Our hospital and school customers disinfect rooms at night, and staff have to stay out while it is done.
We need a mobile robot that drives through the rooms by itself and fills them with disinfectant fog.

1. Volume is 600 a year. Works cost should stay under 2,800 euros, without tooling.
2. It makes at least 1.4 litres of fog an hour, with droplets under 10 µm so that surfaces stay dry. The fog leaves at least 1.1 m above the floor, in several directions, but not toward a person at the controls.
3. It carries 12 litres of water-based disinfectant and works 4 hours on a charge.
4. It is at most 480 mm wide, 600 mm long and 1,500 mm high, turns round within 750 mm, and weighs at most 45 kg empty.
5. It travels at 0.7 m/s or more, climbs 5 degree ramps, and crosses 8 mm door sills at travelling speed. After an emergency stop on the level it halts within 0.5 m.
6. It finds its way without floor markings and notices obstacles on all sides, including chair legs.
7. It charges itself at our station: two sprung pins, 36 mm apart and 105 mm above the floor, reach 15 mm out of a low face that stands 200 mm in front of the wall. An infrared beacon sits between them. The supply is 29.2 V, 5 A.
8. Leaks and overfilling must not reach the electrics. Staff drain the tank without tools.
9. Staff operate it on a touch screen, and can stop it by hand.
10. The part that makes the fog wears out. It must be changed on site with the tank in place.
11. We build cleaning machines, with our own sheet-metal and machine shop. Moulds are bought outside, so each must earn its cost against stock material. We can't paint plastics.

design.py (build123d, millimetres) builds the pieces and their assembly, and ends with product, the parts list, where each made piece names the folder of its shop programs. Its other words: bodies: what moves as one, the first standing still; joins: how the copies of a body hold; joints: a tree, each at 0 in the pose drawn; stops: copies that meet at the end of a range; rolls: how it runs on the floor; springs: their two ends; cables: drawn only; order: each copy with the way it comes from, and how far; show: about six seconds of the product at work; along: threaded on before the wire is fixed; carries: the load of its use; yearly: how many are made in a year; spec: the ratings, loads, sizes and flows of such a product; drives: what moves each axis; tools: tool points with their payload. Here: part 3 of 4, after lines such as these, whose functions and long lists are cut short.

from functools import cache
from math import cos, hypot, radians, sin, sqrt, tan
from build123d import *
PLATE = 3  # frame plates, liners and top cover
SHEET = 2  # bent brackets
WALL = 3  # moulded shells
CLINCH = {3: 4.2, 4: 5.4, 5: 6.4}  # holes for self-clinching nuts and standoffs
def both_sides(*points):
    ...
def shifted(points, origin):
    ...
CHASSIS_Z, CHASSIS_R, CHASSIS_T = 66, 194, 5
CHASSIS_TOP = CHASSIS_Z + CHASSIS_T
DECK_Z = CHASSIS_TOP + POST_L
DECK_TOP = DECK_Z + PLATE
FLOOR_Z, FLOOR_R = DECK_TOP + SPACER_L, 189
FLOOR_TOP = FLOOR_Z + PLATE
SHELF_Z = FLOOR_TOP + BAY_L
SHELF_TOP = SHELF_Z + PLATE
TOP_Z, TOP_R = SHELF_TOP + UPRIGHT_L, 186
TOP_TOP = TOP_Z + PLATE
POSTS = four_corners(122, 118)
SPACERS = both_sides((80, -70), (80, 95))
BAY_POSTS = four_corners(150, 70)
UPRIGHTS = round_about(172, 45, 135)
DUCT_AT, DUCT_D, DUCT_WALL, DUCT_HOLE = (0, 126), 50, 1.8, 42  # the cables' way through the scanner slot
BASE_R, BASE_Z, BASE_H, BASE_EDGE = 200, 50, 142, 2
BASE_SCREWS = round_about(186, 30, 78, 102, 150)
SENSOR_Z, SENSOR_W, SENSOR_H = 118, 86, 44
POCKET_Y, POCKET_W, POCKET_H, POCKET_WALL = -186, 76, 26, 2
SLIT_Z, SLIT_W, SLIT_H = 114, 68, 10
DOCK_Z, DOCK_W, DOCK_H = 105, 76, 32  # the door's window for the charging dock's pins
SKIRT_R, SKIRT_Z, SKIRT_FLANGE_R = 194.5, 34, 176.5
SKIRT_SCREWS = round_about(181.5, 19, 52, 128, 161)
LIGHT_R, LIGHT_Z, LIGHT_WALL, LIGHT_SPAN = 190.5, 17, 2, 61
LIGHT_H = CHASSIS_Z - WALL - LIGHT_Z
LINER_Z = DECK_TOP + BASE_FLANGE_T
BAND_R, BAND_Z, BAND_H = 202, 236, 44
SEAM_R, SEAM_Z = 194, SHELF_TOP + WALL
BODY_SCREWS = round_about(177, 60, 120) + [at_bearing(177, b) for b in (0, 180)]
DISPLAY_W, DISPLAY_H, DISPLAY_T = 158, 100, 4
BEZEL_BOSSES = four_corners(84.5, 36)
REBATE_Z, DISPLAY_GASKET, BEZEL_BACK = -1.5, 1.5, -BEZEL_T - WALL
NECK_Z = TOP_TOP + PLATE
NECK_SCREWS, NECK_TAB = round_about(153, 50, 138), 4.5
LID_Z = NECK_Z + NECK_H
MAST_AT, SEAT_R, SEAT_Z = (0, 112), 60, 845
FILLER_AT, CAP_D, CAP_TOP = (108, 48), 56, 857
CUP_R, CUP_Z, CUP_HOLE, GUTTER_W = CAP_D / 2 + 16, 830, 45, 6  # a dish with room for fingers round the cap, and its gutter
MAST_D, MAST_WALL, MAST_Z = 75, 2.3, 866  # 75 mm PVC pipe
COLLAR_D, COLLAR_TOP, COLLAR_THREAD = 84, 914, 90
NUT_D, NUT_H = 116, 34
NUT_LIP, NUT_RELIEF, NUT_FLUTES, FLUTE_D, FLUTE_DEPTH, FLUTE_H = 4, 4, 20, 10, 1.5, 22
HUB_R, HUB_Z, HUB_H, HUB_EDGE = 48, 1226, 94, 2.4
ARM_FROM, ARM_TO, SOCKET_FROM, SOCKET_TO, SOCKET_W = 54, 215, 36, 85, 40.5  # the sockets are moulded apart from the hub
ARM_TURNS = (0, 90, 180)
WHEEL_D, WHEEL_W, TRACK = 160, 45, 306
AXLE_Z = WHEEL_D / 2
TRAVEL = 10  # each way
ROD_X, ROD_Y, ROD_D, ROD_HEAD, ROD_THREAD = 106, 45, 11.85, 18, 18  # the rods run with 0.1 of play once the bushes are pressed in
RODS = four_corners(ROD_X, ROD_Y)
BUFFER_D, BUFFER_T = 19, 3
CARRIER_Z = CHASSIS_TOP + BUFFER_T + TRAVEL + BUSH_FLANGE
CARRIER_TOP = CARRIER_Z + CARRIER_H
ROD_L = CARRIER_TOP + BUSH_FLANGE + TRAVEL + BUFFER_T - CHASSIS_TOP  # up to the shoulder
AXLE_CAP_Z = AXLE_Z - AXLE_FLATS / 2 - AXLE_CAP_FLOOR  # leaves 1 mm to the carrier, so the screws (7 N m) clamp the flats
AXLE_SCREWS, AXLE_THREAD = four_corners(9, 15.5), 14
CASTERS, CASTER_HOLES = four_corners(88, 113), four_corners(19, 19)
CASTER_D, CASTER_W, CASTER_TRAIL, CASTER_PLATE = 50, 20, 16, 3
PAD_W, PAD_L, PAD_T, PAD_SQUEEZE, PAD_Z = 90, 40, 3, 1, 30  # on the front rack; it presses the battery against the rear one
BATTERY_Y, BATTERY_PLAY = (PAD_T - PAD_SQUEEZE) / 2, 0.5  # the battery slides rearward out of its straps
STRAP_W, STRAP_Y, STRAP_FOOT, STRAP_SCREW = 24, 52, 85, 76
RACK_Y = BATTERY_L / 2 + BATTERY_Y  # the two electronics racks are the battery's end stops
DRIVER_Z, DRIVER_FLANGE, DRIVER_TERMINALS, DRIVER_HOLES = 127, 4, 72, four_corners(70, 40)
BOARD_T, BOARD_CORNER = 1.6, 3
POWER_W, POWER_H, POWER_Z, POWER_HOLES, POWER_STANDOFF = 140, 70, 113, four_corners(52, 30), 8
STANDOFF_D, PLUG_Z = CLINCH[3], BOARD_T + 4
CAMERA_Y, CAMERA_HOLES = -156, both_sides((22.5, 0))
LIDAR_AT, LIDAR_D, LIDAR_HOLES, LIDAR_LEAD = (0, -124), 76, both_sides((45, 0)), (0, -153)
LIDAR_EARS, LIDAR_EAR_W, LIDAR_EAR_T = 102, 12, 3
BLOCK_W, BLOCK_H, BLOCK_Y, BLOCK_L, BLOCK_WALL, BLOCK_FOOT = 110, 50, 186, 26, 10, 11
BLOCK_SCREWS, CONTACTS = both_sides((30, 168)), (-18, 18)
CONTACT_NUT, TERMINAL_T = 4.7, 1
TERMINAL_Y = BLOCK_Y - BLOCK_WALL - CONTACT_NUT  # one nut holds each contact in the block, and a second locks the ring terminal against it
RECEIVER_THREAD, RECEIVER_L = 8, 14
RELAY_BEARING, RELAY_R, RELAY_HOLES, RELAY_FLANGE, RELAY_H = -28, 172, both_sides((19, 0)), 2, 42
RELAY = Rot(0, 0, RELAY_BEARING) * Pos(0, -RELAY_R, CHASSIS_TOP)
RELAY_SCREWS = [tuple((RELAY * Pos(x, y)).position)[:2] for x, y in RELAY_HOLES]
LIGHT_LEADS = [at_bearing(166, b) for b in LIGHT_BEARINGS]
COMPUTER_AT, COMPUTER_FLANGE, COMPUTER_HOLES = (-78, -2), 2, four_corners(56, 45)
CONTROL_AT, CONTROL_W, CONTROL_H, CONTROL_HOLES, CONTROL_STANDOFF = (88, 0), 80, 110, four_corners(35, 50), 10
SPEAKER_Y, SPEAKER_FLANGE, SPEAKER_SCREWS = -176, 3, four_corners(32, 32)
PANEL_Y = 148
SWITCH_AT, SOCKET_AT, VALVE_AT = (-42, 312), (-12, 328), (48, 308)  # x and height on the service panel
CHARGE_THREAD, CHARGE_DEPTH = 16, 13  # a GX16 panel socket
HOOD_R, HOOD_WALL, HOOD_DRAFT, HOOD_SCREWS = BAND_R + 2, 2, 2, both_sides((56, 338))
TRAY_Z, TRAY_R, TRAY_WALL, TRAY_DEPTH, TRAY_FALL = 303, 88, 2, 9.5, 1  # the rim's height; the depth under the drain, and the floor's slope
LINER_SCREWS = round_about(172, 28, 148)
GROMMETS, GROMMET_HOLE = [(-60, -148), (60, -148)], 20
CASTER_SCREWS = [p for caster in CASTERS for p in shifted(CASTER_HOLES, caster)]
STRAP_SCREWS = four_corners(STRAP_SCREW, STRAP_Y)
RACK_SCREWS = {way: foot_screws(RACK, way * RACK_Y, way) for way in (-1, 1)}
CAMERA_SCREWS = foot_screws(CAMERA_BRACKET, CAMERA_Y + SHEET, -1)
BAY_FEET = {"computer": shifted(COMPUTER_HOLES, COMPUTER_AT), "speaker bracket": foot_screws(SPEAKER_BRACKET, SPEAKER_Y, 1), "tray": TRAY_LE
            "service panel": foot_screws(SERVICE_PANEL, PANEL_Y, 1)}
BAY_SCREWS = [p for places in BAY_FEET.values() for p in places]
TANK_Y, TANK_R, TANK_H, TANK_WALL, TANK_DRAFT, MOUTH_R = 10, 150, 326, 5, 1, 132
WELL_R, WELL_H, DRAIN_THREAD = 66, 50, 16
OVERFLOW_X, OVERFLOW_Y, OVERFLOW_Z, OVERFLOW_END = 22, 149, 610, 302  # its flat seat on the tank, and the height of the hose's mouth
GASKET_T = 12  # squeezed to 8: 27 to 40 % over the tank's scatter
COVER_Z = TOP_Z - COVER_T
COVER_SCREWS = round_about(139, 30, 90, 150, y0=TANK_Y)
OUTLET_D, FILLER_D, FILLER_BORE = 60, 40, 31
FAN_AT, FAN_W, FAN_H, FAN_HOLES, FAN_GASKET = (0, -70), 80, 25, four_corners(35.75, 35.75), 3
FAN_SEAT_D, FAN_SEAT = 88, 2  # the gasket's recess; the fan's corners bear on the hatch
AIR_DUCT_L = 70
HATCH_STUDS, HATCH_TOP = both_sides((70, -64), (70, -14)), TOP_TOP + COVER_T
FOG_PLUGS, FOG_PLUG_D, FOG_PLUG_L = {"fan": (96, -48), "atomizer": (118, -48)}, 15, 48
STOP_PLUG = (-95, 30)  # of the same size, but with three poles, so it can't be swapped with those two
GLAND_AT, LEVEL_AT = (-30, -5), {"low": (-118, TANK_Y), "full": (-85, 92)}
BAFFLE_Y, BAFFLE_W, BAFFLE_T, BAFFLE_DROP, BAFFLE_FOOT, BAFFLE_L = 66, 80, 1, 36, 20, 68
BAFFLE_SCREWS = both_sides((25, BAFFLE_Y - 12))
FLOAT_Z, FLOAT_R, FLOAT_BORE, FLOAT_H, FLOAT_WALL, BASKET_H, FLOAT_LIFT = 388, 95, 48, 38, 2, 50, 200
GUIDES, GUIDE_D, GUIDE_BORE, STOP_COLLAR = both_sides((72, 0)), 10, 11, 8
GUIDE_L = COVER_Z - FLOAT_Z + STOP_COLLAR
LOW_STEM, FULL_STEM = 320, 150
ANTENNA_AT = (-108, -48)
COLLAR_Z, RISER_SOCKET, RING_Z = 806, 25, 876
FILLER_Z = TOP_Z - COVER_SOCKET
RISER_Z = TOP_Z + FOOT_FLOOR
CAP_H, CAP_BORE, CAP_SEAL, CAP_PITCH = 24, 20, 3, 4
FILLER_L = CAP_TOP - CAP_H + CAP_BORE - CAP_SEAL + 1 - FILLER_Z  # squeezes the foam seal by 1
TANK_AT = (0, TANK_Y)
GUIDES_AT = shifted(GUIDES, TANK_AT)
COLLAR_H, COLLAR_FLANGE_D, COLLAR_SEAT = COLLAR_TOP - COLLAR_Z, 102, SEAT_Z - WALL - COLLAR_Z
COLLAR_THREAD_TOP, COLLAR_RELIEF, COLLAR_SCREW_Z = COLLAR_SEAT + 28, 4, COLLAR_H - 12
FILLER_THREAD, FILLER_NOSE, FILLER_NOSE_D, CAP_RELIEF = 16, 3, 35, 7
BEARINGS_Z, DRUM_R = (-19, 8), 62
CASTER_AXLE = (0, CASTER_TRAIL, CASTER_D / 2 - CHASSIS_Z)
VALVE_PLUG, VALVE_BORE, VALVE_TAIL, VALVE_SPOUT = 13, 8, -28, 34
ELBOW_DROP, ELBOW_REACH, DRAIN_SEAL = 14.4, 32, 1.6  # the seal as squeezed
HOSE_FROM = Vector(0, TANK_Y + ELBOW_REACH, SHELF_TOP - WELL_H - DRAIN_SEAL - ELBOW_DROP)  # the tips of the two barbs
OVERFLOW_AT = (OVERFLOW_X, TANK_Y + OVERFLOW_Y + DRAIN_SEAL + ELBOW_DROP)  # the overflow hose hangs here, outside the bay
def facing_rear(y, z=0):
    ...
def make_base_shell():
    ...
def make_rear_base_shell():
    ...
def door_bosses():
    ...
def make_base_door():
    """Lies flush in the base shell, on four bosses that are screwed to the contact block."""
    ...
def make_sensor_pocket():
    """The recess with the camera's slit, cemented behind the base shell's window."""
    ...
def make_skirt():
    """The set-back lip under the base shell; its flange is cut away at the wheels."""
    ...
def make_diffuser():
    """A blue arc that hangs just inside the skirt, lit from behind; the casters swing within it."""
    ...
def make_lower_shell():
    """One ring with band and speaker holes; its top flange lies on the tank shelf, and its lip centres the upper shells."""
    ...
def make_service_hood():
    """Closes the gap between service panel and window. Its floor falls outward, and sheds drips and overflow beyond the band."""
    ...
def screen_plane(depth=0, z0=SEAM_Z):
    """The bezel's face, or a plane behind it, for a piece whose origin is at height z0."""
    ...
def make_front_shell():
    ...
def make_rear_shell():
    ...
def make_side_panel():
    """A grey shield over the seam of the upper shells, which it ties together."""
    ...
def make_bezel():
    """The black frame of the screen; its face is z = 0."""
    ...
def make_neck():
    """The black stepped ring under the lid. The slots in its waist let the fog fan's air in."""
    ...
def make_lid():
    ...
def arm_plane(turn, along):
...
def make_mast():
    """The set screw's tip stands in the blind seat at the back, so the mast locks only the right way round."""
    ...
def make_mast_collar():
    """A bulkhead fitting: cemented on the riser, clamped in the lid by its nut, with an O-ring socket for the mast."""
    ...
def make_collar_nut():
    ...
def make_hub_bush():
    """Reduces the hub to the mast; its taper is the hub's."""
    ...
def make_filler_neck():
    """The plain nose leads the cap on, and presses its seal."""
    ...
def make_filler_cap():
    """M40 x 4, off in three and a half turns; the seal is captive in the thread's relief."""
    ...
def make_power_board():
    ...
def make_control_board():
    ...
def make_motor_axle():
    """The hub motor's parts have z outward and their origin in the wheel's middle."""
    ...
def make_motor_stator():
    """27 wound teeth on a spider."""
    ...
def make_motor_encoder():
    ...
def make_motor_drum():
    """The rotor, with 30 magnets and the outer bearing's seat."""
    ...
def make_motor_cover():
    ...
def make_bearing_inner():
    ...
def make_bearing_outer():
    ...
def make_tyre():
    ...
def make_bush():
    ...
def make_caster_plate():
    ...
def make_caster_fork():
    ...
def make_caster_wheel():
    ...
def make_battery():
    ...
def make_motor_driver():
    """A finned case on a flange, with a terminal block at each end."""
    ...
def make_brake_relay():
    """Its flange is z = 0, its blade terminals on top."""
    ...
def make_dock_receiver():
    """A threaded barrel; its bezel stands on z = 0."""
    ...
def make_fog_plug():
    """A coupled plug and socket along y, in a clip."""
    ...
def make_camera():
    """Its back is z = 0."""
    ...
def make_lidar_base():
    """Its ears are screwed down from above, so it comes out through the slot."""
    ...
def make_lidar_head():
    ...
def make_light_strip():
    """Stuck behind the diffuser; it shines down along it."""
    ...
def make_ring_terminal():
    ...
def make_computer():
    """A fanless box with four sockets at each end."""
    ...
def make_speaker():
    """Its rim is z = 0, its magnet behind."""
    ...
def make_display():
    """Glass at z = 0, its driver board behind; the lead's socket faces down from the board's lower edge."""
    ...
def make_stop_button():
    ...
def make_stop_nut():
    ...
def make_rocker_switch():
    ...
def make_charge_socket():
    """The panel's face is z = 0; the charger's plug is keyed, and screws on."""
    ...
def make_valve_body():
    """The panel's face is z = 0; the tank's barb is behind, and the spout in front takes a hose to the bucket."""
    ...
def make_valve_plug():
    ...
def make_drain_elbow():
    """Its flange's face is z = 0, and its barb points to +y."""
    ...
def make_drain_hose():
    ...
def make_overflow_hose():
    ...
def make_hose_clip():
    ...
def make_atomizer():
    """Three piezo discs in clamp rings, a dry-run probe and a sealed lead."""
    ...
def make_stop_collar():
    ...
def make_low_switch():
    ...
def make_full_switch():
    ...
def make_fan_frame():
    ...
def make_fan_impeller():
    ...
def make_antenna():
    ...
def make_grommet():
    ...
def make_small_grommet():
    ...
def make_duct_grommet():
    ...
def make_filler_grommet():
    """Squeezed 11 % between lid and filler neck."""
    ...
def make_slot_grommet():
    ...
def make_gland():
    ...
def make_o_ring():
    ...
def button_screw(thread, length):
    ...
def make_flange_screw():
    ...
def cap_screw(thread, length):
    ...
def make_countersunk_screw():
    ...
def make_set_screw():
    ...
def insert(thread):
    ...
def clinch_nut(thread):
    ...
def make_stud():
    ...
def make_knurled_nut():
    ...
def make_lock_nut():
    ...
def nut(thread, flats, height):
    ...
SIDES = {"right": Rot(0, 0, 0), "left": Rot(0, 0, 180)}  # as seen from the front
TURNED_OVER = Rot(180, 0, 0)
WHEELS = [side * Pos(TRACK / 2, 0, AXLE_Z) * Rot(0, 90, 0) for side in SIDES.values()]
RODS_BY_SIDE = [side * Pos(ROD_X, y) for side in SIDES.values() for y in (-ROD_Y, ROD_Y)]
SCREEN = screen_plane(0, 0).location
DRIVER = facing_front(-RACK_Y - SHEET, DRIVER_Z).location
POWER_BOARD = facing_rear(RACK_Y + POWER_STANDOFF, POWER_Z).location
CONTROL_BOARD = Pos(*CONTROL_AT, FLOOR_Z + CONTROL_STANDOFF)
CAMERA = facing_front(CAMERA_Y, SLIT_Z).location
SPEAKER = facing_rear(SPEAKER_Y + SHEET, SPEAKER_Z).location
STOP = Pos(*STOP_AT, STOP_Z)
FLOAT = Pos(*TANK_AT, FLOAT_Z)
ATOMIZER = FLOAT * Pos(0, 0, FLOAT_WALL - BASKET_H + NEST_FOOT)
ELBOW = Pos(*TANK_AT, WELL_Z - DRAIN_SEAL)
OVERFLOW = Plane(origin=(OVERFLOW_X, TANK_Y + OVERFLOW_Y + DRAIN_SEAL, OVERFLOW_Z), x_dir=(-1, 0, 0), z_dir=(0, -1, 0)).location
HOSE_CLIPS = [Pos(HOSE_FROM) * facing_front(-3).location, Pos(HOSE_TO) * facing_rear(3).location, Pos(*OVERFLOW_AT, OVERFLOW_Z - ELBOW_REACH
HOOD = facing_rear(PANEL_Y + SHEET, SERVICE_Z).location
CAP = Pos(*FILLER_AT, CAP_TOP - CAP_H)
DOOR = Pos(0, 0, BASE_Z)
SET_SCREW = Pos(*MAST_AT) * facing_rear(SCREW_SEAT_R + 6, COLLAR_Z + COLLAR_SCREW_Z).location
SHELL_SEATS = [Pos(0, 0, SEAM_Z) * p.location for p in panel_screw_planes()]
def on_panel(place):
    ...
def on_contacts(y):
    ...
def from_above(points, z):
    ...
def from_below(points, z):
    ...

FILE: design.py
# Each screwed joint: its screw, and where the heads bear. Threads in metal get medium thread locker, except those that touch ABS or carry current.
SCREWS = {
    "post feet": ("Screw M6x16", from_below(POSTS, CHASSIS_Z)),
    "rod feet": ("Flange screw", from_below(RODS, CHASSIS_Z)),
    "rod heads": ("Flange screw", from_above(RODS, DECK_TOP)),
    "deck": ("Screw M6x16", from_above(POSTS, DECK_TOP)),
    "spacer feet": ("Screw M6x16", from_below(SPACERS, DECK_Z)),
    "floor": ("Screw M6x16", from_above(SPACERS, FLOOR_TOP)),
    "bay post feet": ("Screw M6x16", from_below(BAY_POSTS, FLOOR_Z)),
    "shelf": ("Screw M6x16", from_above(BAY_POSTS, SHELF_TOP)),
    "upright feet": ("Screw M6x16", from_below(UPRIGHTS, SHELF_Z)),
    "top plate": ("Screw M6x16", from_above(UPRIGHTS, TOP_TOP)),
    **{f"{name} axle": ("Screw M6x35", [side * at for at in from_below(shifted(AXLE_SCREWS, (ROD_X, 0)), AXLE_CAP_Z)]) for name, side in SIDES.items()},
    "casters": ("Screw M5x8", from_below(CASTER_SCREWS, CHASSIS_Z - CASTER_PLATE)),
    "straps": ("Screw M5x10", from_below(STRAP_SCREWS, CHASSIS_Z)),
    "float guides": ("Screw M5x25", from_above(GUIDES_AT, TOP_TOP)),
    **{f"{name} rack": ("Screw M4x8", from_above(RACK_SCREWS[way], CHASSIS_TOP + SHEET)) for name, way in (("front", -1), ("rear", 1))},
    "brake relay": ("Screw M3x6", from_above(RELAY_SCREWS, CHASSIS_TOP + RELAY_FLANGE)),
    "hood": ("Screw M4x8", [on_panel(at) * Pos(0, 0, HOOD_WALL) for at in HOOD_SCREWS]),
    "camera bracket": ("Screw M4x10", from_below(CAMERA_SCREWS, CHASSIS_Z)),
    "upper liner": ("Screw M4x8", from_below(LINER_SCREWS, FLOOR_Z - PLATE)),
    **{name: ("Screw M4x8", from_above(places, FLOOR_TOP + SHEET)) for name, places in BAY_FEET.items()},
    "lower shell": ("Screw M4x8", from_above(BODY_SCREWS, SEAM_Z)),
    "base shell": ("Screw M4x12", from_above(BASE_SCREWS, LINER_Z + PLATE)),
    "skirt": ("Screw M4x10", from_below(SKIRT_SCREWS, LIGHT_Z + LIGHT_H - LIGHT_WALL)),
    "door": ("Screw M4x12", [DOOR * at * Pos(0, 0, WALL) for at in door_bosses()]),
    "contact block": ("Screw M4x16", from_above(BLOCK_SCREWS, CHASSIS_TOP + BLOCK_FOOT)),
    "tank cover": ("Screw M4x12", from_above(COVER_SCREWS, TOP_TOP)),
    "baffle": ("Screw M4x10", from_below(BAFFLE_SCREWS, COVER_Z - BAFFLE_T)),
    "fan": ("Screw M4x35", from_above(shifted(FAN_HOLES, FAN_AT), HATCH_TOP + FAN_H)),
    "driver": ("Screw M3x8", [DRIVER * at for at in from_above(DRIVER_HOLES, DRIVER_FLANGE)]),
    "power board": ("Screw M3x6", [POWER_BOARD * at for at in from_above(POWER_HOLES, BOARD_T)]),
    "control board": ("Screw M3x6", [CONTROL_BOARD * at for at in from_above(CONTROL_HOLES, BOARD_T)]),
    "camera": ("Screw M3x6", [CAMERA * at for at in from_below(CAMERA_HOLES, -SHEET)]),
    "lidar": ("Screw M3x6", from_above(shifted(LIDAR_HOLES, LIDAR_AT), DECK_TOP + LIDAR_EAR_T)),
    "speaker": ("Screw M3x8", [SPEAKER * at for at in from_above(SPEAKER_SCREWS, SPEAKER_FLANGE)]),
    "side panels": ("Countersunk screw", SHELL_SEATS),
    "display": ("Screw M3x6", [SCREEN * at for at in from_below(BEZEL_BOSSES, BEZEL_BACK - SHEET)]),
}

# Self-clinching nuts, by the sheet that they are pressed into
NUTS = {
    ("Electronics rack-1", "driver"): ("Clinch nut M3", [DRIVER * at for at in from_below(DRIVER_HOLES, -SHEET)]),
    ("Speaker bracket-1", ""): ("Clinch nut M3", [SPEAKER * at for at in from_below(SPEAKER_SCREWS, -SHEET)]),
    ("Service panel-1", ""): ("Clinch nut M4", [on_panel(at) * Pos(0, 0, -SHEET) * TURNED_OVER for at in HOOD_SCREWS]),
    ("Camera bracket-1", ""): ("Clinch nut M4", from_above(CAMERA_SCREWS, CHASSIS_TOP + SHEET)),
    ("Deck-1", ""): ("Clinch nut M4", from_below(BASE_SCREWS, DECK_Z)),
    ("Body floor-1", ""): ("Clinch nut M4", from_below(BAY_SCREWS, FLOOR_Z)),
    ("Body floor-1", "liner"): ("Clinch nut M4", from_above(LINER_SCREWS, FLOOR_TOP)),
    ("Tank shelf-1", ""): ("Clinch nut M4", from_below(BODY_SCREWS, SHELF_Z)),
    **{(f"Battery strap-{n}", ""): ("Clinch nut M5", from_above(both_sides((STRAP_SCREW, y)), CHASSIS_TOP + SHEET)) for n, y in ((1, -STRAP_Y), (2, STRAP_Y))},
}


def all_places(size):
    return [at for name, places in (*SCREWS.values(), *NUTS.values()) if name == size for at in places]


def screws(joint, table=SCREWS):
    """The copies' names of one screwed joint."""
    size, places = table[joint]
    before = sum(len(p) for name, p in list(table.values())[:list(table).index(joint)] if name == size)
    return [f"{size}-{before + k + 1}" for k in range(len(places))]


def nuts(sheet, use=""):
    return screws((sheet, use), NUTS)


def copies_at(part, places):
    return [at * part for at in places]


if __name__ == "__main__":
    assembly = Compound(children=[
        Pos(0, 0, CHASSIS_Z) * make_base_plate(),  # Base plate-1
        *copies_at(make_small_grommet(), from_above(LIGHT_LEADS, CHASSIS_Z)),  # Small grommet
        *copies_at(make_post(), from_above(POSTS, CHASSIS_TOP)),  # Post
        *copies_at(make_caster_plate(), from_above(CASTERS, CHASSIS_Z)),  # Caster plate
        *copies_at(make_caster_fork(), from_above(CASTERS, CHASSIS_Z)),  # Caster fork
        *copies_at(make_caster_wheel(), [Pos(x, y, CHASSIS_Z) * Pos(CASTER_AXLE) * Rot(0, 90, 0) for x, y in CASTERS]),  # Caster wheel
        *copies_at(make_guide_rod(), [at * Pos(0, 0, CHASSIS_TOP) for at in RODS_BY_SIDE]),  # Guide rod
        *copies_at(make_buffer(), [at * Pos(0, 0, z) for z in (CHASSIS_TOP, CHASSIS_TOP + ROD_L - BUFFER_T) for at in RODS_BY_SIDE]),  # Buffer
        *copies_at(make_bush(), [at * end for end in (Pos(0, 0, CARRIER_Z) * TURNED_OVER, Pos(0, 0, CARRIER_TOP)) for at in RODS_BY_SIDE]),  # Bush
        *copies_at(make_spring(), [at * Pos(0, 0, CARRIER_TOP) for at in RODS_BY_SIDE]),  # Spring
        *copies_at(make_carrier(), [side * Pos(ROD_X, 0, CARRIER_Z) for side in SIDES.values()]),  # Carrier
        *copies_at(make_axle_cap(), [side * Pos(ROD_X, 0, AXLE_CAP_Z) for side in SIDES.values()]),  # Axle cap
        *copies_at(make_motor_axle(), WHEELS),  # Motor axle
        *copies_at(make_motor_stator(), WHEELS),  # Motor stator
        *copies_at(make_motor_encoder(), [at * Pos(0, 0, 3) for at in WHEELS]),  # Motor encoder
        *copies_at(make_motor_drum(), WHEELS),  # Motor drum
        *copies_at(make_motor_cover(), WHEELS),  # Motor cover
        *copies_at(make_tyre(), WHEELS),  # Tyre
        *copies_at(make_bearing_inner(), [at * Pos(0, 0, z) for at in WHEELS for z in BEARINGS_Z]),  # Bearing inner ring
        *copies_at(make_bearing_outer(), [at * Pos(0, 0, z) for at in WHEELS for z in BEARINGS_Z]),  # Bearing outer ring
        facing_rear(-RACK_Y, CHASSIS_TOP + PAD_Z).location * make_battery_pad(),  # Battery pad-1
        Pos(0, BATTERY_Y, CHASSIS_TOP) * make_battery(),  # Battery-1
        *copies_at(make_battery_strap(), [Pos(0, y, CHASSIS_TOP) * Rot(0, 0, 90) for y in (-STRAP_Y, STRAP_Y)]),  # Battery strap
        *copies_at(make_electronics_rack(), [Rot(0, 0, turn) * Pos(0, RACK_Y, CHASSIS_TOP) for turn in (180, 0)]),  # Electronics rack
        DRIVER * make_motor_driver(),  # Motor driver-1
        RELAY * make_brake_relay(),  # Brake relay-1
        *copies_at(ring(STANDOFF_D, 3, POWER_STANDOFF), [POWER_BOARD * at for at in from_above(POWER_HOLES, -POWER_STANDOFF)]),  # Short standoff
        POWER_BOARD * make_power_board(),  # Power board-1
        Pos(0, CAMERA_Y + SHEET, CHASSIS_TOP) * Rot(0, 0, 180) * make_camera_bracket(),  # Camera bracket-1
        CAMERA * make_camera(),  # Depth camera-1
        Pos(0, BLOCK_Y, CHASSIS_TOP) * make_contact_block(),  # Contact block-1
        *copies_at(make_contact(), [Pos(x, 0, 0) * facing_rear(BLOCK_Y, DOCK_Z).location for x in CONTACTS]),  # Contact
        *copies_at(make_ring_terminal(), on_contacts(TERMINAL_Y)),  # Ring terminal
        *copies_at(nut(5, 8, CONTACT_NUT), on_contacts(BLOCK_Y - BLOCK_WALL) + on_contacts(TERMINAL_Y - TERMINAL_T)),  # Contact nut
        facing_rear(BLOCK_Y, DOCK_Z).location * make_dock_receiver(),  # Dock receiver-1
        Pos(0, 0, DECK_Z) * make_deck(),  # Deck-1
        Pos(*LIDAR_AT, DECK_TOP) * make_lidar_base(),  # Lidar base-1
        Pos(*LIDAR_AT, DECK_TOP) * make_lidar_head(),  # Lidar head-1
        Pos(0, 0, BASE_Z) * make_base_shell(),  # Base shell-1
        Pos(0, 0, BASE_Z) * make_rear_base_shell(),  # Rear base shell-1
        DOOR * make_base_door(),  # Base door-1
        Pos(0, 0, SENSOR_Z) * make_sensor_pocket(),  # Sensor pocket-1
        facing_rear(POCKET_Y + POCKET_WALL, SLIT_Z).location * make_sensor_glass(),  # Sensor glass-1
        Pos(0, 0, SKIRT_Z) * make_skirt(),  # Skirt-1
        *copies_at(make_diffuser(), [Pos(0, 0, LIGHT_Z) * side for side in SIDES.values()]),  # Diffuser
        *copies_at(make_light_strip(), [Pos(0, 0, LIGHT_Z) * side for side in SIDES.values()]),  # Light strip
        Pos(0, 0, LINER_Z) * make_lower_liner(),  # Lower liner-1
        *copies_at(make_slot_spacer(), from_above(SPACERS, DECK_TOP)),  # Slot spacer
        Pos(*DUCT_AT, DECK_TOP) * make_cable_duct(),  # Cable duct-1
        *copies_at(make_duct_grommet(), from_above([DUCT_AT], DECK_Z) + from_below([DUCT_AT], FLOOR_TOP)),  # Duct grommet
        Pos(0, 0, FLOOR_Z - PLATE) * make_upper_liner(),  # Upper liner-1
        Pos(0, 0, FLOOR_Z) * make_body_floor(),  # Body floor-1
        *copies_at(make_bay_post(), from_above(BAY_POSTS, FLOOR_TOP)),  # Bay post
        Pos(*COMPUTER_AT, FLOOR_TOP) * make_computer(),  # Computer-1
        *copies_at(ring(STANDOFF_D, 3, CONTROL_STANDOFF), [CONTROL_BOARD * at for at in from_above(CONTROL_HOLES, -CONTROL_STANDOFF)]),  # Long standoff
        CONTROL_BOARD * make_control_board(),  # Control board-1
        Pos(0, SPEAKER_Y, FLOOR_TOP) * make_speaker_bracket(),  # Speaker bracket-1
        SPEAKER * make_speaker(),  # Speaker-1
        Pos(0, PANEL_Y, FLOOR_TOP) * make_service_panel(),  # Service panel-1
        on_panel(SWITCH_AT) * make_rocker_switch(),  # Main switch-1
        on_panel(SOCKET_AT) * make_charge_socket(),  # Charge socket-1
        on_panel(SOCKET_AT) * Pos(0, 0, -SHEET) * TURNED_OVER * nut(CHARGE_THREAD, 19, 3),  # Socket nut-1
        on_panel(VALVE_AT) * make_valve_body(),  # Valve body-1
        Pos(VALVE_AT[0], PANEL_Y + SHEET + VALVE_PLUG, VALVE_AT[1]) * make_valve_plug(),  # Valve plug-1
        on_panel(VALVE_AT) * Pos(0, 0, -SHEET) * TURNED_OVER * nut(12, 18, 6),  # Valve nut-1
        HOOD * make_service_hood(),  # Service hood-1
        Pos(0, 0, TRAY_Z) * make_drip_tray(),  # Drip tray-1
        Pos(0, 0, SHELF_Z) * make_tank_shelf(),  # Tank shelf-1
        *copies_at(make_grommet(), from_above(GROMMETS, SHELF_Z)),  # Grommet
        *copies_at(make_upright(), [Pos(x, y, SHELF_TOP) * Rot(0, 0, 45) for x, y in UPRIGHTS]),  # Upright
        Pos(0, 0, BAND_Z) * make_lower_shell(),  # Lower shell-1
        Pos(*TANK_AT, SHELF_TOP) * make_tank(),  # Tank-1

        *copies_at(make_drain_elbow(), [ELBOW, OVERFLOW]),  # Drain elbow
        *copies_at(make_drain_seal(), [ELBOW, OVERFLOW]),  # Drain seal
        *copies_at(nut(DRAIN_THREAD, 24, 8), [at * Pos(0, 0, DRAIN_SEAL + TANK_WALL) for at in (ELBOW, OVERFLOW)]),  # Drain nut
        Pos(HOSE_FROM) * make_drain_hose(),  # Drain hose-1
        Pos(*OVERFLOW_AT, OVERFLOW_END) * make_overflow_hose(),  # Overflow hose-1
        *copies_at(make_hose_clip(), HOSE_CLIPS),  # Hose clip
        Pos(*TANK_AT, COVER_Z - GASKET_T) * make_tank_gasket(),  # Tank gasket-1
        Pos(*TANK_AT, COVER_Z) * make_tank_cover(),  # Tank cover-1
        Pos(0, 0, TOP_Z) * make_top_plate(),  # Top plate-1
        *copies_at(make_slot_grommet(), [Pos(0, 0, TOP_Z) * at for at in riser_slots()]),  # Slot grommet
        *copies_at(make_stud(), from_above(NECK_SCREWS + HATCH_STUDS, TOP_Z)),  # Stud
        *copies_at(make_lock_nut(), from_above(NECK_SCREWS, NECK_Z + NECK_TAB)),  # Lock nut
        *copies_at(make_float_guide(), from_above(GUIDES_AT, COVER_Z - GUIDE_L)),  # Float guide
        *copies_at(make_stop_collar(), from_above(GUIDES_AT, FLOAT_Z - STOP_COLLAR) + from_above(GUIDES_AT, FLOAT_Z + FLOAT_H + FLOAT_WALL + FLOAT_LIFT)),  # Stop collar
        FLOAT * make_float(),  # Float-1
        FLOAT * Pos(0, 0, FLOAT_H) * make_float_cap(),  # Float cap-1
        ATOMIZER * make_atomizer(),  # Atomizer-1
        Pos(*LEVEL_AT["low"], COVER_Z) * make_low_switch(),  # Low level switch-1
        Pos(*LEVEL_AT["full"], COVER_Z) * make_full_switch(),  # Full level switch-1
        Pos(0, 0, TOP_Z) * make_hatch_gasket(),  # Hatch gasket-1
        Pos(0, 0, TOP_TOP) * make_hatch(),  # Hatch-1
        *copies_at(make_knurled_nut(), from_above(HATCH_STUDS, HATCH_TOP)),  # Knurled nut
        *copies_at(make_fog_plug(), from_above(FOG_PLUGS.values(), TOP_TOP)),  # Fog plug
        Pos(*STOP_PLUG, TOP_TOP) * make_fog_plug(),  # Stop plug-1
        Pos(*GLAND_AT, HATCH_TOP) * make_gland(),  # Gland-1
        Pos(0, BAFFLE_Y, COVER_Z) * make_baffle(),  # Baffle-1
        Pos(*FAN_AT, HATCH_TOP - FAN_SEAT - AIR_DUCT_L) * make_air_duct(),  # Air duct-1
        Pos(*FAN_AT, HATCH_TOP - FAN_SEAT) * make_fan_gasket(),  # Fan gasket-1
        Pos(*FAN_AT, HATCH_TOP) * make_fan_frame(),  # Fan frame-1
        Pos(*FAN_AT, HATCH_TOP) * make_fan_impeller(),  # Fan impeller-1
        Pos(*ANTENNA_AT, TOP_TOP) * make_antenna(),  # Antenna-1
        Pos(*MAST_AT, TOP_Z) * make_riser_foot(),  # Riser foot-1
        Pos(*MAST_AT, RISER_Z) * make_riser(),  # Riser-1
        Pos(*FILLER_AT, FILLER_Z) * make_filler_neck(),  # Filler neck-1
        CAP * make_filler_cap(),  # Filler cap-1
        CAP * Pos(0, 0, CAP_BORE - CAP_SEAL) * make_cap_seal(),  # Cap seal-1
        Pos(0, 0, SEAM_Z) * make_front_shell(),  # Front shell-1
        Pos(0, 0, SEAM_Z) * make_rear_shell(),  # Rear shell-1
        *copies_at(make_side_panel(), [Pos(0, 0, SEAM_Z) * side for side in SIDES.values()]),  # Side panel
        *copies_at(insert(3), [at * Pos(0, 0, -WALL - 0.7) for at in SHELL_SEATS] + [SCREEN * at for at in from_below(BEZEL_BOSSES, BEZEL_BACK)]),  # Insert
        SCREEN * make_bezel(),  # Bezel-1
        SCREEN * Pos(0, 0, REBATE_Z - DISPLAY_GASKET) * make_display_gasket(),  # Display gasket-1
        SCREEN * Pos(0, 0, BEZEL_BACK + DISPLAY_T) * make_display(),  # Display-1
        SCREEN * Pos(0, 0, BEZEL_BACK - SHEET) * make_display_plate(),  # Display plate-1
        STOP * make_stop_button(),  # Stop button-1
        STOP * Pos(0, 0, -WALL) * TURNED_OVER * make_stop_nut(),  # Stop nut-1
        Pos(0, 0, TOP_TOP) * make_top_cover(),  # Top cover-1
        Pos(0, 0, NECK_Z) * make_neck(),  # Neck-1
        Pos(*MAST_AT, COLLAR_Z) * make_mast_collar(),  # Mast collar-1
        Pos(*MAST_AT, RING_Z) * make_o_ring(),  # Mast O-ring-1
        SET_SCREW * make_set_screw(),  # Set screw-1
        Pos(0, 0, LID_Z) * make_lid(),  # Lid-1
        Pos(*FILLER_AT, CUP_Z - WALL) * make_filler_grommet(),  # Filler grommet-1
        Pos(*MAST_AT, SEAT_Z) * make_collar_nut(),  # Collar nut-1
        Pos(*MAST_AT, MAST_Z) * make_mast(),  # Mast-1
        Pos(*MAST_AT, HUB_Z) * make_hub_bush(),  # Hub bush-1
        Pos(*MAST_AT, HUB_Z) * make_hub(),  # Hub-1
        *copies_at(make_arm_socket(), [Pos(*MAST_AT, HUB_Z) * arm_plane(turn, 0).location for turn in ARM_TURNS]),  # Arm socket
        *copies_at(make_arm(), [Pos(*MAST_AT, HUB_Z) * arm_plane(turn, ARM_FROM).location for turn in ARM_TURNS]),  # Arm
        *copies_at(button_screw(6, 16), all_places("Screw M6x16")),  # Screw M6x16
        *copies_at(make_flange_screw(), all_places("Flange screw")),  # Flange screw
        *copies_at(cap_screw(6, 35), all_places("Screw M6x35")),  # Screw M6x35
        *copies_at(button_screw(5, 8), all_places("Screw M5x8")),  # Screw M5x8
        *copies_at(button_screw(5, 10), all_places("Screw M5x10")),  # Screw M5x10
        *copies_at(button_screw(5, 25), all_places("Screw M5x25")),  # Screw M5x25
        *copies_at(button_screw(4, 8), all_places("Screw M4x8")),  # Screw M4x8
        *copies_at(button_screw(4, 10), all_places("Screw M4x10")),  # Screw M4x10
        *copies_at(button_screw(4, 12), all_places("Screw M4x12")),  # Screw M4x12
        *copies_at(button_screw(4, 16), all_places("Screw M4x16")),  # Screw M4x16
        *copies_at(cap_screw(4, 35), all_places("Screw M4x35")),  # Screw M4x35
        *copies_at(button_screw(3, 6), all_places("Screw M3x6")),  # Screw M3x6
        *copies_at(button_screw(3, 8), all_places("Screw M3x8")),  # Screw M3x8
        *copies_at(make_countersunk_screw(), all_places("Countersunk screw")),  # Countersunk screw
        *copies_at(clinch_nut(3), all_places("Clinch nut M3")),  # Clinch nut M3
        *copies_at(clinch_nut(4), all_places("Clinch nut M4")),  # Clinch nut M4
        *copies_at(clinch_nut(5), all_places("Clinch nut M5")),  # Clinch nut M5
    ])


# ======================================================================== The product
def made(name, material, finish, **more):
    return name, {"folder": name.lower().replace(" ", "_"), "material": material, "finish": finish, **more}


def bought(name, unit, finish=None, grams=None, material=None, **more):
    given = {"finish": finish, "grams": grams, "material": material}
    return name, {"bought": unit, **{key: value for key, value in given.items() if value}, **more}


def stainless(name, unit, finish="stainless steel"):
    """The robot works in its own fog, so its screws are A4."""
    return bought(name, unit, finish, material="stainless steel 316")


def thread(male, diameter, pitch, start, end, at=(0, 0)):
    return {"male": male, "d": diameter, "pitch": pitch, "from": [*at, start], "to": [*at, end]}


def tapped_m3(places):
    return [thread(False, 3, 0.5, 0, 6, at) for at in places]


def some(name, *numbers):
    return [f"{name}-{n}" for n in numbers]


def every(name, count):
    return some(name, *range(1, count + 1))


def one(*names):
    return [f"{name}-1" for name in names]


WHITE, BLACK, GREY, PIPE_GREY = "#f2f4f6 plastic", "black plastic", "#8f99a5 plastic", "#7b828b plastic"
STEEL, ALUMINIUM, BAR = "mild steel S235", "aluminium 5052-H32", "aluminium 6061-T6"
HUB_MOTOR = "brushless hub motor 160 x 45, 24 V 100 W, 4.7 N m peak, with Hall sensors and 4096-count encoder"
CASTER = "swivel castor 50 mm, ball race, polyurethane tread, 40 kg"
LIDAR = "2D lidar with brushless spindle motor, 360 degrees, 12 m, 10 Hz, 5 V 2 W, USB"
FAN = "sealed fan 80 x 25 with brushless motor, IP68, 24 V 4 W (14 to 28 V)"
VALVE = "plug valve 8 mm bore, panel mount, with hose barb"

PIECES = dict([  # all foam is closed-cell EPDM
    made("Base plate", STEEL, "black paint"), made("Deck", STEEL, "black paint"),
    made("Post", "free-cutting steel 11SMnPb30", "zinc steel"), made("Slot spacer", BAR, "black"),
    made("Bay post", BAR, "aluminium"),
    made("Guide rod", "stainless steel 303", "stainless steel"), made("Buffer", "rubber NR", "black rubber"), made("Spring", "stainless steel 304", "stainless steel"),
    made("Carrier", BAR, "aluminium"), made("Axle cap", BAR, "aluminium"),
    made("Battery pad", "foam", "black foam"), made("Battery strap", STEEL, "zinc steel"), made("Electronics rack", STEEL, "zinc steel"),
    made("Camera bracket", STEEL, "zinc steel"),
    made("Power board", "FR4", "green"), made("Control board", "FR4", "green"),
    made("Contact block", "acetal (POM)", BLACK), made("Contact", "brass C360", "nickel"),
    made("Base shell", "ABS", WHITE), made("Rear base shell", "ABS", WHITE), made("Base door", "ABS", WHITE),
    made("Sensor pocket", "ABS", WHITE), made("Sensor glass", "acrylic", BLACK),
    made("Skirt", "ABS", WHITE), made("Diffuser", "PC", "#2f3cf0 plastic"),
    made("Lower liner", "ABS", BLACK), made("Upper liner", "ABS", BLACK), made("Cable duct", "PVC", BLACK),
    made("Body floor", ALUMINIUM, "aluminium"), made("Tank shelf", ALUMINIUM, "aluminium"), made("Top plate", ALUMINIUM, "aluminium"),
    made("Upright", "aluminium 6063-T6", "aluminium"),
    made("Speaker bracket", STEEL, "black paint"), made("Service panel", STEEL, "black paint"),
    made("Service hood", "ABS", WHITE), made("Drip tray", "ABS", BLACK),
    made("Lower shell", "ABS", WHITE), made("Front shell", "ABS", WHITE), made("Rear shell", "ABS", WHITE), made("Side panel", "ABS", GREY),
    made("Bezel", "ABS", BLACK), made("Display gasket", "foam", "black foam"), made("Display plate", ALUMINIUM, "aluminium"),
    made("Top cover", "ABS", BLACK), made("Neck", "ABS", BLACK), made("Lid", "ABS", WHITE),
    made("Tank", "HDPE", "#e4e6dc plastic"), made("Drain seal", "rubber EPDM", "black rubber"), made("Tank gasket", "foam", "black foam"),
    made("Tank cover", "PVC", PIPE_GREY), made("Hatch", "PVC", PIPE_GREY), made("Hatch gasket", "foam", "black foam"), made("Riser foot", "PVC", PIPE_GREY),
    made("Float guide", "PVC", PIPE_GREY), made("Float", "PP", "#2b8fd8 plastic"), made("Float cap", "PP", "#2b8fd8 plastic"),
    made("Baffle", "stainless steel 316", "stainless steel"),
    made("Air duct", "PVC", WHITE), made("Fan gasket", "foam", "black foam"), made("Riser", "PVC", WHITE),
    made("Filler neck", "PVC", PIPE_GREY, threads=[thread(True, FILLER_D, CAP_PITCH, FILLER_L - FILLER_NOSE - FILLER_THREAD, FILLER_L - FILLER_NOSE)]),
    made("Filler cap", "PP", WHITE, threads=[thread(False, FILLER_D, CAP_PITCH, 0, CAP_BORE - CAP_RELIEF)]), made("Cap seal", "foam", "black foam"),
    made("Mast collar", "PVC", PIPE_GREY, threads=[thread(True, COLLAR_THREAD, 2, COLLAR_SEAT + COLLAR_RELIEF, COLLAR_THREAD_TOP)]),
    made("Collar nut", "PVC", PIPE_GREY, threads=[thread(False, COLLAR_THREAD, 2, 0, NUT_H - NUT_LIP - NUT_RELIEF)]),
    made("Mast", "PVC", WHITE), made("Hub bush", "PVC", WHITE), made("Hub", "PVC", WHITE), made("Arm socket", "PVC", WHITE), made("Arm", "PVC", WHITE),
    bought("Motor axle", HUB_MOTOR, "steel", 130, "steel"), bought("Motor stator", HUB_MOTOR, "copper", 950, "steel"),
    bought("Motor encoder", HUB_MOTOR, "green plastic", 10),
    bought("Motor drum", HUB_MOTOR, "dark grey paint", 900, "steel"), bought("Motor cover", HUB_MOTOR, "aluminium", 140, "aluminium"),
    bought("Tyre", HUB_MOTOR, "black rubber", 400, "rubber"),
    bought("Bearing inner ring", HUB_MOTOR, "steel", 13, "steel"), bought("Bearing outer ring", HUB_MOTOR, "steel", 26, "steel"),
    bought("Caster plate", CASTER, "zinc steel", 85, "steel"), bought("Caster fork", CASTER, "zinc steel", 75, "steel"),
    bought("Caster wheel", CASTER, "dark grey plastic", 40),
    bought("Bush", "flanged polymer plain bearing 12 x 14 x 15", "#c9b45a plastic", 1, "acetal (POM)"),
    bought("Battery", "LiFePO4 battery pack 24 V 20 Ah, with protection board, thermistor and XT60 lead", "#1f4fa8 plastic", 4800),
    bought("Motor driver", "two-channel hub motor servo driver 24 V (20 to 48 V) 10 A a channel, RS485, stop input", "black paint", 430, "aluminium"),
    bought("Brake relay", "flange relay, four changeover contacts 5 A, coil 24 V 0.9 W", "#d98a2b plastic", 35),
    bought("Dock receiver", "infrared beacon receiver in an M8 barrel, 5 V", BLACK, 5, threads=[thread(True, RECEIVER_THREAD, 1.25, 0, -RECEIVER_L)]),
    bought("Fog plug", "keyed two-pole cable coupler, IP67, screw terminals, 5 A, in a self-adhesive clip", BLACK, 12),
    bought("Stop plug", "keyed three-pole cable coupler, IP67, screw terminals, 5 A, in a self-adhesive clip", BLACK, 12),
    bought("Depth camera", "depth camera 90 x 25 x 25, 5 V 2 W, USB", BLACK, 75, threads=tapped_m3(CAMERA_HOLES)),
    bought("Lidar base", LIDAR, BLACK, 120), bought("Lidar head", LIDAR, BLACK, 70),
    bought("Light strip", "side-emitting blue LED strip 24 V 2 W, self-adhesive", "#2f3cf0 plastic", 12),
    bought("Ring terminal", "crimp ring terminal M5", "tin", 1, "copper"),
    bought("Computer", "fanless navigation computer with inertial unit and Wi-Fi, 12 V 15 W", "dark grey paint", 650, "aluminium"),
    bought("Speaker", "loudspeaker 78 mm, 4 ohm 5 W", BLACK, 190), bought("Antenna", "self-adhesive Wi-Fi antenna", BLACK, 25),
    bought("Display", "7-inch touch display 1280 x 800, 5 V 3 W", "#20266e plastic", 210, "glass"),
    bought("Stop button", "emergency stop button 22 mm, latching, normally closed, 24 V 3 A", "red plastic", 45, threads=[thread(True, 22, 1.5, 0, -14)]),
    bought("Stop nut", "ring nut M22 x 1.5", BLACK, 3, threads=[thread(False, 22, 1.5, 0, 5)]),
    bought("Main switch", "SWITCH rocker"),
    bought("Charge socket", "keyed two-pole panel socket GX16, M16 x 1, 7 A", "nickel", 9, threads=[thread(True, CHARGE_THREAD, 1, 0, -8)]),
    bought("Socket nut", "panel nut M16 x 1 for GX16", "nickel", 3, "brass", threads=[thread(False, CHARGE_THREAD, 1, 0, 3)]),
    bought("Valve body", VALVE, WHITE, 14, "PP", threads=[thread(True, 12, 1, 0, -12)]), bought("Valve plug", VALVE, "#2b8fd8 plastic", 3, "PP"),
    stainless("Valve nut", "ISO4035 M12x1"),
    bought("Drain elbow", "bulkhead elbow M16 x 1.5 with hose barb", WHITE, 7, "PP", threads=[thread(True, DRAIN_THREAD, 1.5, 0, 15)]),
    bought("Drain hose", "silicone hose 10 x 13", "#e4e6dc plastic", 9, "silicone", flexible=True),
    bought("Overflow hose", "silicone hose 10 x 13, straight length", "#e4e6dc plastic", 18, "silicone", flexible=True),
    bought("Hose clip", "spring hose clip 13 mm", "stainless steel", 2, "stainless steel 304"),
    bought("Drain nut", "plastic lock nut M16 x 1.5", WHITE, 2, "PP", threads=[thread(False, DRAIN_THREAD, 1.5, 0, 8)]),
    bought("Atomizer", "submersible ultrasonic atomizer, three 1.7 MHz discs, 1.6 L/h, 24 V 72 W (20 to 28 V), with dry-run and heat cut-out",
        "stainless steel", 380, "stainless steel 316"),
    bought("Stop collar", "plastic clamp collar 10 mm", BLACK, 3, "PP"),
    bought("Low level switch", f"reed float switch, {LOW_STEM} mm stem, M10, 24 V 0.5 A", WHITE, 35, "PP", threads=[thread(True, 10, 1.5, 0, 14)]),
    bought("Full level switch", f"reed float switch, {FULL_STEM} mm stem, M10, 24 V 0.5 A", WHITE, 25, "PP", threads=[thread(True, 10, 1.5, 0, 14)]),
    bought("Fan frame", FAN, BLACK, 70), bought("Fan impeller", FAN, BLACK, 25),
    bought("Gland", "GLAND M12"), bought("Grommet", "rubber grommet for a 20 mm hole", "black rubber", 2, "rubber"),
    bought("Small grommet", "rubber grommet for a 10 mm hole", "black rubber", 0.5, "rubber"),
    bought("Duct grommet", "rubber grommet for a 42 mm hole", "black rubber", 3, "rubber"),
    bought("Slot grommet", "oval rubber grommet for a 36 x 12 slot", "black rubber", 1, "rubber"),
    bought("Filler grommet", "pipe grommet for 40 mm pipe in a 45 mm hole", "black rubber", 3, "rubber EPDM"),
    bought("Mast O-ring", "ORING 75x2", material="rubber EPDM"),
    bought("Short standoff", f"STANDOFF M3x{POWER_STANDOFF}"), bought("Long standoff", f"STANDOFF M3x{CONTROL_STANDOFF}"), bought("Insert", "INSERT M3x4"),
    bought("Flange screw", "flanged button head screw M6 x 16 (ISO 7380-2)", "stainless steel", material="stainless steel 316",
        threads=[thread(True, 6, 1, 0, -16)]),
    stainless("Knurled nut", "DIN466 M4"),
    *(bought(f"Clinch nut M{size}", f"CLINCH M{size}") for size in CLINCH), stainless("Stud", "STUD M4x18"), stainless("Lock nut", "ISO10511 M4"),
    stainless("Contact nut", "ISO4032 M5"), stainless("Set screw", "ISO4026 M4x6"), stainless("Countersunk screw", "ISO10642 M3x8"),
    *(stainless(f"Screw {size}", f"ISO7380 {size}") for size in ("M6x16", "M5x8", "M5x10", "M5x25", "M4x10", "M4x16", "M3x6", "M3x8")),
    *(stainless(f"Screw {size}", f"ISO7380 {size}", "blackened steel") for size in ("M4x8", "M4x12")),  # some of these sit in the black slot
    *(stainless(f"Screw {size}", f"ISO4762 {size}") for size in ("M6x35", "M4x35")),
])

# ---- What moves
NUMBERED_SIDES = list(enumerate(SIDES, 1))


def motor_core(n):
    return [f"Motor axle-{n}", f"Motor stator-{n}", f"Motor encoder-{n}", *some("Bearing inner ring", 2 * n - 1, 2 * n)]


def motor_wheel(n):
    return [f"Motor drum-{n}", f"Motor cover-{n}", f"Tyre-{n}", *some("Bearing outer ring", 2 * n - 1, 2 * n)]


def bushes(n, upper):
    return some("Bush", 2 * n - 1 + 4 * upper, 2 * n + 4 * upper)


BODIES = {
    "frame": one("Base plate"),
    **{f"{side} carrier": [f"Carrier-{n}", f"Axle cap-{n}", *bushes(n, 0), *bushes(n, 1), *motor_core(n), *screws(f"{side} axle")]
        for n, side in NUMBERED_SIDES},
    **{f"{side} wheel": motor_wheel(n) for n, side in NUMBERED_SIDES},
    **{f"caster {part} {n}": [f"Caster {part}-{n}"] for n in range(1, 5) for part in ("fork", "wheel")},
    "lidar head": one("Lidar head"),
    "impeller": one("Fan impeller"),
    "float": one("Float", "Float cap", "Atomizer"),
    "cap": one("Filler cap", "Cap seal"),
    "valve plug": one("Valve plug"),
}


def joint(name, kind, on, moves, at, axis, **more):
    return {"name": name, "type": kind, "on": on, "moves": moves, "at": list(at), "axis": list(axis), **more}


X, Y, Z = (1, 0, 0), (0, 1, 0), (0, 0, 1)
JOINTS = [
    *(joint(f"{side} suspension", "slide", "frame", f"{side} carrier", (way * ROD_X, 0, CARRIER_Z), Z, range=[-TRAVEL, TRAVEL])
        for side, way in zip(SIDES, (1, -1))),
    *(joint(f"{side} wheel", "hinge", f"{side} carrier", f"{side} wheel", (way * TRACK / 2, 0, AXLE_Z), X) for side, way in zip(SIDES, (1, -1))),
    *(joint(f"caster swivel {n}", "hinge", "frame", f"caster fork {n}", (x, y, CHASSIS_Z), Z) for n, (x, y) in enumerate(CASTERS, 1)),
    *(joint(f"caster wheel {n}", "hinge", f"caster fork {n}", f"caster wheel {n}", (x, y + CASTER_TRAIL, CASTER_D / 2), X)
        for n, (x, y) in enumerate(CASTERS, 1)),
    joint("lidar", "hinge", "frame", "lidar head", (*LIDAR_AT, DECK_TOP + 30), Z),
    joint("fan", "hinge", "frame", "impeller", (*FAN_AT, HATCH_TOP + 14), Z),
    joint("float", "slide", "frame", "float", (*TANK_AT, FLOAT_Z), Z, range=[0, FLOAT_LIFT], holds_by="load"),
    joint("cap", "screw", "frame", "cap", (*FILLER_AT, CAP_TOP), Z, range=[0, 1440], pitch=CAP_PITCH, comes_out=True),
    joint("drain", "hinge", "frame", "valve plug", (VALVE_AT[0], PANEL_Y + SHEET + VALVE_PLUG, VALVE_AT[1]), Z),  # a plain plug cock: each quarter turn opens or shuts it
]

JOINS = [
    *([f"Bush-{b}", f"Carrier-{(b - 1) % 4 // 2 + 1}", "press"] for b in range(1, 9)),
    *([f"Buffer-{b}", f"Guide rod-{(b - 1) % 4 + 1}", "press"] for b in range(1, 9)),
    *([standoff, "Electronics rack-2", "press"] for standoff in every("Short standoff", 4)),
    *([standoff, "Body floor-1", "press"] for standoff in every("Long standoff", 4)),
    *([copy, sheet, "press"] for sheet, use in NUTS for copy in nuts(sheet, use)),
    *([stud, "Top plate-1", "press"] for stud in every("Stud", 8)),
    # The knurled inserts are melted in, not pressed cold
    *([f"Insert-{n}", f"Side panel-{(n + 3) // 4}" if n < 9 else "Bezel-1", "press"] for n in range(1, 13)),
    *([f"Stop collar-{n}", f"Float guide-{(n - 1) % 2 + 1}", "clamp"] for n in range(1, 5)),
    *([f"Light strip-{n}", f"Diffuser-{n}", "glue"] for n in (1, 2)),
    *([copy, "Tank shelf-1", "snap"] for copy in every("Grommet", 2)),
    *([copy, "Base plate-1", "snap"] for copy in every("Small grommet", 2)),
    ["Duct grommet-1", "Deck-1", "snap"], ["Duct grommet-2", "Body floor-1", "snap"], ["Filler grommet-1", "Lid-1", "snap"],
    *([copy, "Top plate-1", "press"] for copy in every("Slot grommet", 2)),
    *([socket, other, "glue"] for socket, arm in zip(every("Arm socket", 3), every("Arm", 3)) for other in ("Hub-1", arm)),
    # Solvent cement on ABS, acrylic and PVC; pad, gaskets, antenna and the plugs' clips are self-adhesive
    *([*one(a, b), "glue"] for a, b in [
        ("Sensor pocket", "Base shell"), ("Sensor glass", "Sensor pocket"), ("Battery pad", "Electronics rack"), ("Tank gasket", "Tank cover"),
        ("Display gasket", "Bezel"), ("Antenna", "Top plate"), ("Stop plug", "Top plate"), ("Hatch gasket", "Tank cover"), ("Air duct", "Hatch"), ("Riser foot", "Tank cover"),
        ("Riser", "Riser foot"), ("Filler neck", "Tank cover"), ("Mast collar", "Riser"), ("Hub bush", "Hub"), ("Hub bush", "Mast")]),
    *([plug, "Top plate-1", "glue"] for plug in every("Fog plug", 2)),
    ["Atomizer-1", "Float-1", "rests"],
    *([clip, "Drain hose-1", "clamp"] for clip in every("Hose clip", 2)),
    ["Drain hose-1", "Drain elbow-1", "press"], ["Drain hose-1", "Valve body-1", "press"],
    ["Overflow hose-1", "Drain elbow-2", "press"], ["Hose clip-3", "Overflow hose-1", "clamp"],
    ["Main switch-1", "Service panel-1", "snap"],
    ["Float cap-1", "Float-1", "weld"],  # hot plate
]

# ---- Order of assembly
ABOVE, BELOW, FRONT, REAR = (0, 0, 1), (0, 0, -1), (0, -1, 0), (0, 1, 0)
BEHIND_SCREEN = tuple(-screen_plane().z_dir)


def put(copies, way=None, travel=40, **more):
    return {"put": copies, **({"from": list(way), "travel": travel} if way else {}), **more}


def drive(joint_name, way, travel=40):
    return put(screws(joint_name), way, travel)


def group(name, *steps):
    return {"group": name, "steps": list(steps)}


def drive_unit(n, side):
    return [
        group(f"{side} drive", put([f"Carrier-{n}"]), put(bushes(n, 0), BELOW), put(bushes(n, 1), ABOVE), put(motor_core(n) + motor_wheel(n), BELOW, 160),
            put([f"Axle cap-{n}"], BELOW), drive(f"{side} axle", BELOW),
              put(some("Buffer", 2 * n + 3, 2 * n + 4), ABOVE), put(some("Guide rod", 2 * n - 1, 2 * n), ABOVE, 120),
              put(some("Buffer", 2 * n - 1, 2 * n), BELOW)),
        put([f"@{side} drive"], ABOVE, 200),
    ]


ORDER = [
    put(one("Base plate")), put(every("Small grommet", 2), ABOVE),
    put(every("Post", 4), ABOVE), drive("post feet", BELOW),
    *(step for n, side in NUMBERED_SIDES for step in drive_unit(n, side)), drive("rod feet", BELOW), put(every("Spring", 4), ABOVE, 70),
    group("front rack", put(["Electronics rack-1"]), put(nuts("Electronics rack-1", "driver"), REAR), put(one("Battery pad"), REAR)),
    put(["@front rack"], ABOVE, 130), drive("front rack", ABOVE), put(one("Motor driver"), FRONT), drive("driver", FRONT),
    put(one("Brake relay"), ABOVE), drive("brake relay", ABOVE),
    *(step for strap in every("Battery strap", 2) for step in [group(strap.lower(), put([strap]), put(nuts(strap), ABOVE)),
        put([f"@{strap.lower()}"], ABOVE, 130)]), drive("straps", BELOW),
    # Battery, power rack and contact block go in from the rear, as they do through the door; their four screws are driven from above
    put(one("Battery"), REAR, 320),
    group("power", put(["Electronics rack-2"]), put(every("Short standoff", 4), FRONT), put(one("Power board"), REAR), drive("power board", REAR)),
    put(["@power"], REAR, 100), drive("rear rack", ABOVE),
    group("camera", put(one("Camera bracket")), put(nuts("Camera bracket-1"), ABOVE), put(one("Depth camera"), FRONT), drive("camera", REAR)),
    put(["@camera"], ABOVE, 130), drive("camera bracket", BELOW),
    group("contacts", put(one("Contact block")), put(every("Contact", 2), REAR), put(some("Contact nut", 1, 2), FRONT),
        put(every("Ring terminal", 2), FRONT), put(some("Contact nut", 3, 4), FRONT), put(one("Dock receiver"), REAR)),
    put(["@contacts"], REAR), drive("contact block", ABOVE),
    group("deck", put(one("Deck")), put(nuts("Deck-1"), BELOW), put(["Duct grommet-1"], ABOVE), put(every("Slot spacer", 4), ABOVE),
        drive("spacer feet", BELOW), put(one("Lidar base", "Lidar head"), ABOVE), drive("lidar", ABOVE)), put(["@deck"], ABOVE),
    drive("deck", ABOVE), drive("rod heads", ABOVE),
    put(one("Skirt"), BELOW, 90),
    *(step for n in (1, 2) for step in [group(f"light {n}", put([f"Diffuser-{n}"]), put([f"Light strip-{n}"], REAR if n == 1 else FRONT, 150)),
        put([f"@light {n}"], BELOW, 90)]), drive("skirt", BELOW),
    *(put([f"Caster {part}-{n}" for part in ("plate", "fork", "wheel")], BELOW, 70) for n in range(1, 5)), drive("casters", BELOW, 70),
    group("base shell", put(one("Base shell")), put(one("Sensor pocket"), REAR), put(one("Sensor glass"), REAR)), put(["@base shell"], FRONT, 200),
    put(one("Rear base shell"), REAR, 200),
    put(one("Lower liner"), ABOVE, 80), drive("base shell", ABOVE), put(one("Cable duct"), ABOVE), put(one("Base door"), REAR), drive("door", REAR),
    group("service panel", put(one("Service panel")), put(nuts("Service panel-1"), FRONT), put(one("Main switch"), REAR), put(one("Charge socket"), REAR),
        put(one("Socket nut"), FRONT), put(one("Valve body", "Valve plug"), REAR), put(one("Valve nut"), FRONT)),
    group("speaker", put(one("Speaker bracket")), put(nuts("Speaker bracket-1"), FRONT), put(one("Speaker"), REAR), drive("speaker", REAR)),
    group("floor", put(one("Body floor")), put(every("Long standoff", 4), BELOW), put(nuts("Body floor-1"), BELOW), put(nuts("Body floor-1", "liner"), ABOVE),
        put(["Duct grommet-2"], BELOW), put(every("Bay post", 4), ABOVE), drive("bay post feet", BELOW), put(one("Upper liner"), BELOW),
        drive("upper liner", BELOW)),
    put(["@floor"], ABOVE), drive("floor", ABOVE), put(one("Control board"), ABOVE, 130), drive("control board", ABOVE),
    put(one("Computer"), ABOVE, 130), drive("computer", ABOVE, 130), put(["@speaker"], ABOVE, 130), drive("speaker bracket", ABOVE, 130),
    put(one("Drip tray"), ABOVE, 130), drive("tray", ABOVE, 130), put(["@service panel"], REAR, 60), drive("service panel", ABOVE, 130),
    group("shelf", put(one("Tank shelf")), put(nuts("Tank shelf-1"), BELOW), put(every("Grommet", 2), ABOVE), put(every("Upright", 4), ABOVE),
        drive("upright feet", BELOW)), put(["@shelf"], ABOVE), drive("shelf", ABOVE),
    group("tank", put(one("Tank")), put(one("Drain seal"), BELOW), put(one("Drain elbow"), BELOW), put(one("Drain nut"), ABOVE, 400),
        put(["Drain seal-2"], REAR), put(["Drain elbow-2"], REAR), put(["Drain nut-2"], path=[[0, -60, 0], [0, 0, 150]])),
    put(["@tank"], ABOVE, 440),
    put(one("Drain hose"), in_place="threaded"),  # it is bent and pushed on its two barbs
    put(every("Hose clip", 2), along="Drain hose-1"),
    group("top plate", put(one("Top plate")), put(every("Stud", 8), BELOW), put(every("Slot grommet", 2), ABOVE)),
    group("float", put(one("Float")), put(one("Float cap"), ABOVE)),
    group("fog unit", put(one("Tank cover")), put(one("Riser foot", "Filler neck"), ABOVE), put(one("Riser"), ABOVE, 60),
          put(one("Tank gasket"), BELOW, 80), put(one("Baffle"), BELOW, 80), drive("baffle", BELOW),
          put(["@top plate"], ABOVE, 150), drive("tank cover", ABOVE), put(one("Hatch gasket"), ABOVE), put(one("Antenna", "Stop plug") + every("Fog plug", 2), ABOVE),
          put(one("Low level switch", "Full level switch"), BELOW), put(every("Float guide", 2), BELOW), drive("float guides", ABOVE),
          put(some("Stop collar", 3, 4), BELOW, 270), put(["@float"], BELOW, 70), put(some("Stop collar", 1, 2), BELOW, 70)),
    put(["@fog unit"], ABOVE, 400), drive("top plate", ABOVE),
    # The body's covers go on last, and come off again with frame, tank and boards in place
    put(one("Lower shell"), ABOVE, 650), drive("lower shell", ABOVE), put(one("Service hood"), REAR, 60), drive("hood", REAR),
    put(one("Overflow hose"), in_place="threaded"), put(["Hose clip-3"], along="Overflow hose-1"),
    *(group(f"panel {n}", put([f"Side panel-{n}"]), put(some("Insert", *range(4 * n - 3, 4 * n + 1)), (way, 0, 0))) for n, way in ((1, -1), (2, 1))),
    group("screen", put(one("Bezel")), put(some("Insert", *range(9, 13)), BEHIND_SCREEN), put(one("Display gasket"), BEHIND_SCREEN),
        put(one("Display"), BEHIND_SCREEN)),
    group("body", put(one("Front shell")), put(["@screen"], tuple(screen_plane().z_dir)), put(one("Display plate"), BEHIND_SCREEN),
        drive("display", BEHIND_SCREEN),
          put(one("Rear shell"), REAR),
          put(["@panel 1"], X, 80), put(screws("side panels")[:4], (-1, 0, 0)), put(["@panel 2"], (-1, 0, 0), 80), put(screws("side panels")[4:], X)),
    put(["@body"], ABOVE, 500), put(one("Top cover"), ABOVE, 150), put(one("Neck"), ABOVE, 150), put(every("Lock nut", 4), ABOVE),
    # The atomizer goes in through the hatch, as it does in service
    put(one("Atomizer"), path=[[0, 0, 200], [0, -40, 0], [0, 0, 260]]),
    group("hatch", put(one("Hatch")), put(one("Air duct"), ABOVE, 90), put(one("Gland", "Fan gasket"), ABOVE), put(one("Fan frame", "Fan impeller"), ABOVE),
        drive("fan", ABOVE)), put(["@hatch"], ABOVE, 140), put(every("Knurled nut", 4), ABOVE),
    group("collar", put(one("Mast collar")), put(one("Mast O-ring"), ABOVE, 50)), put(["@collar"], ABOVE, 60),
    group("lid", put(one("Lid")), put(one("Filler grommet"), ABOVE), put(one("Stop button"), ABOVE), put(one("Stop nut"), BELOW)),
    put(["@lid"], ABOVE, 170), put(one("Collar nut"), ABOVE, 80),
    group("cap", put(one("Filler cap")), put(one("Cap seal"), BELOW)), put(["@cap"], ABOVE),
    group("head", put(one("Hub")), put(one("Hub bush"), BELOW, 50), put(one("Mast"), BELOW, 50),
          *(put([f"{piece}-{n}"], tuple(arm_plane(turn, 0).z_dir)) for n, turn in enumerate(ARM_TURNS, 1) for piece in ("Arm socket", "Arm"))),
    put(["@head"], ABOVE, 60), put(one("Set screw"), REAR),
]
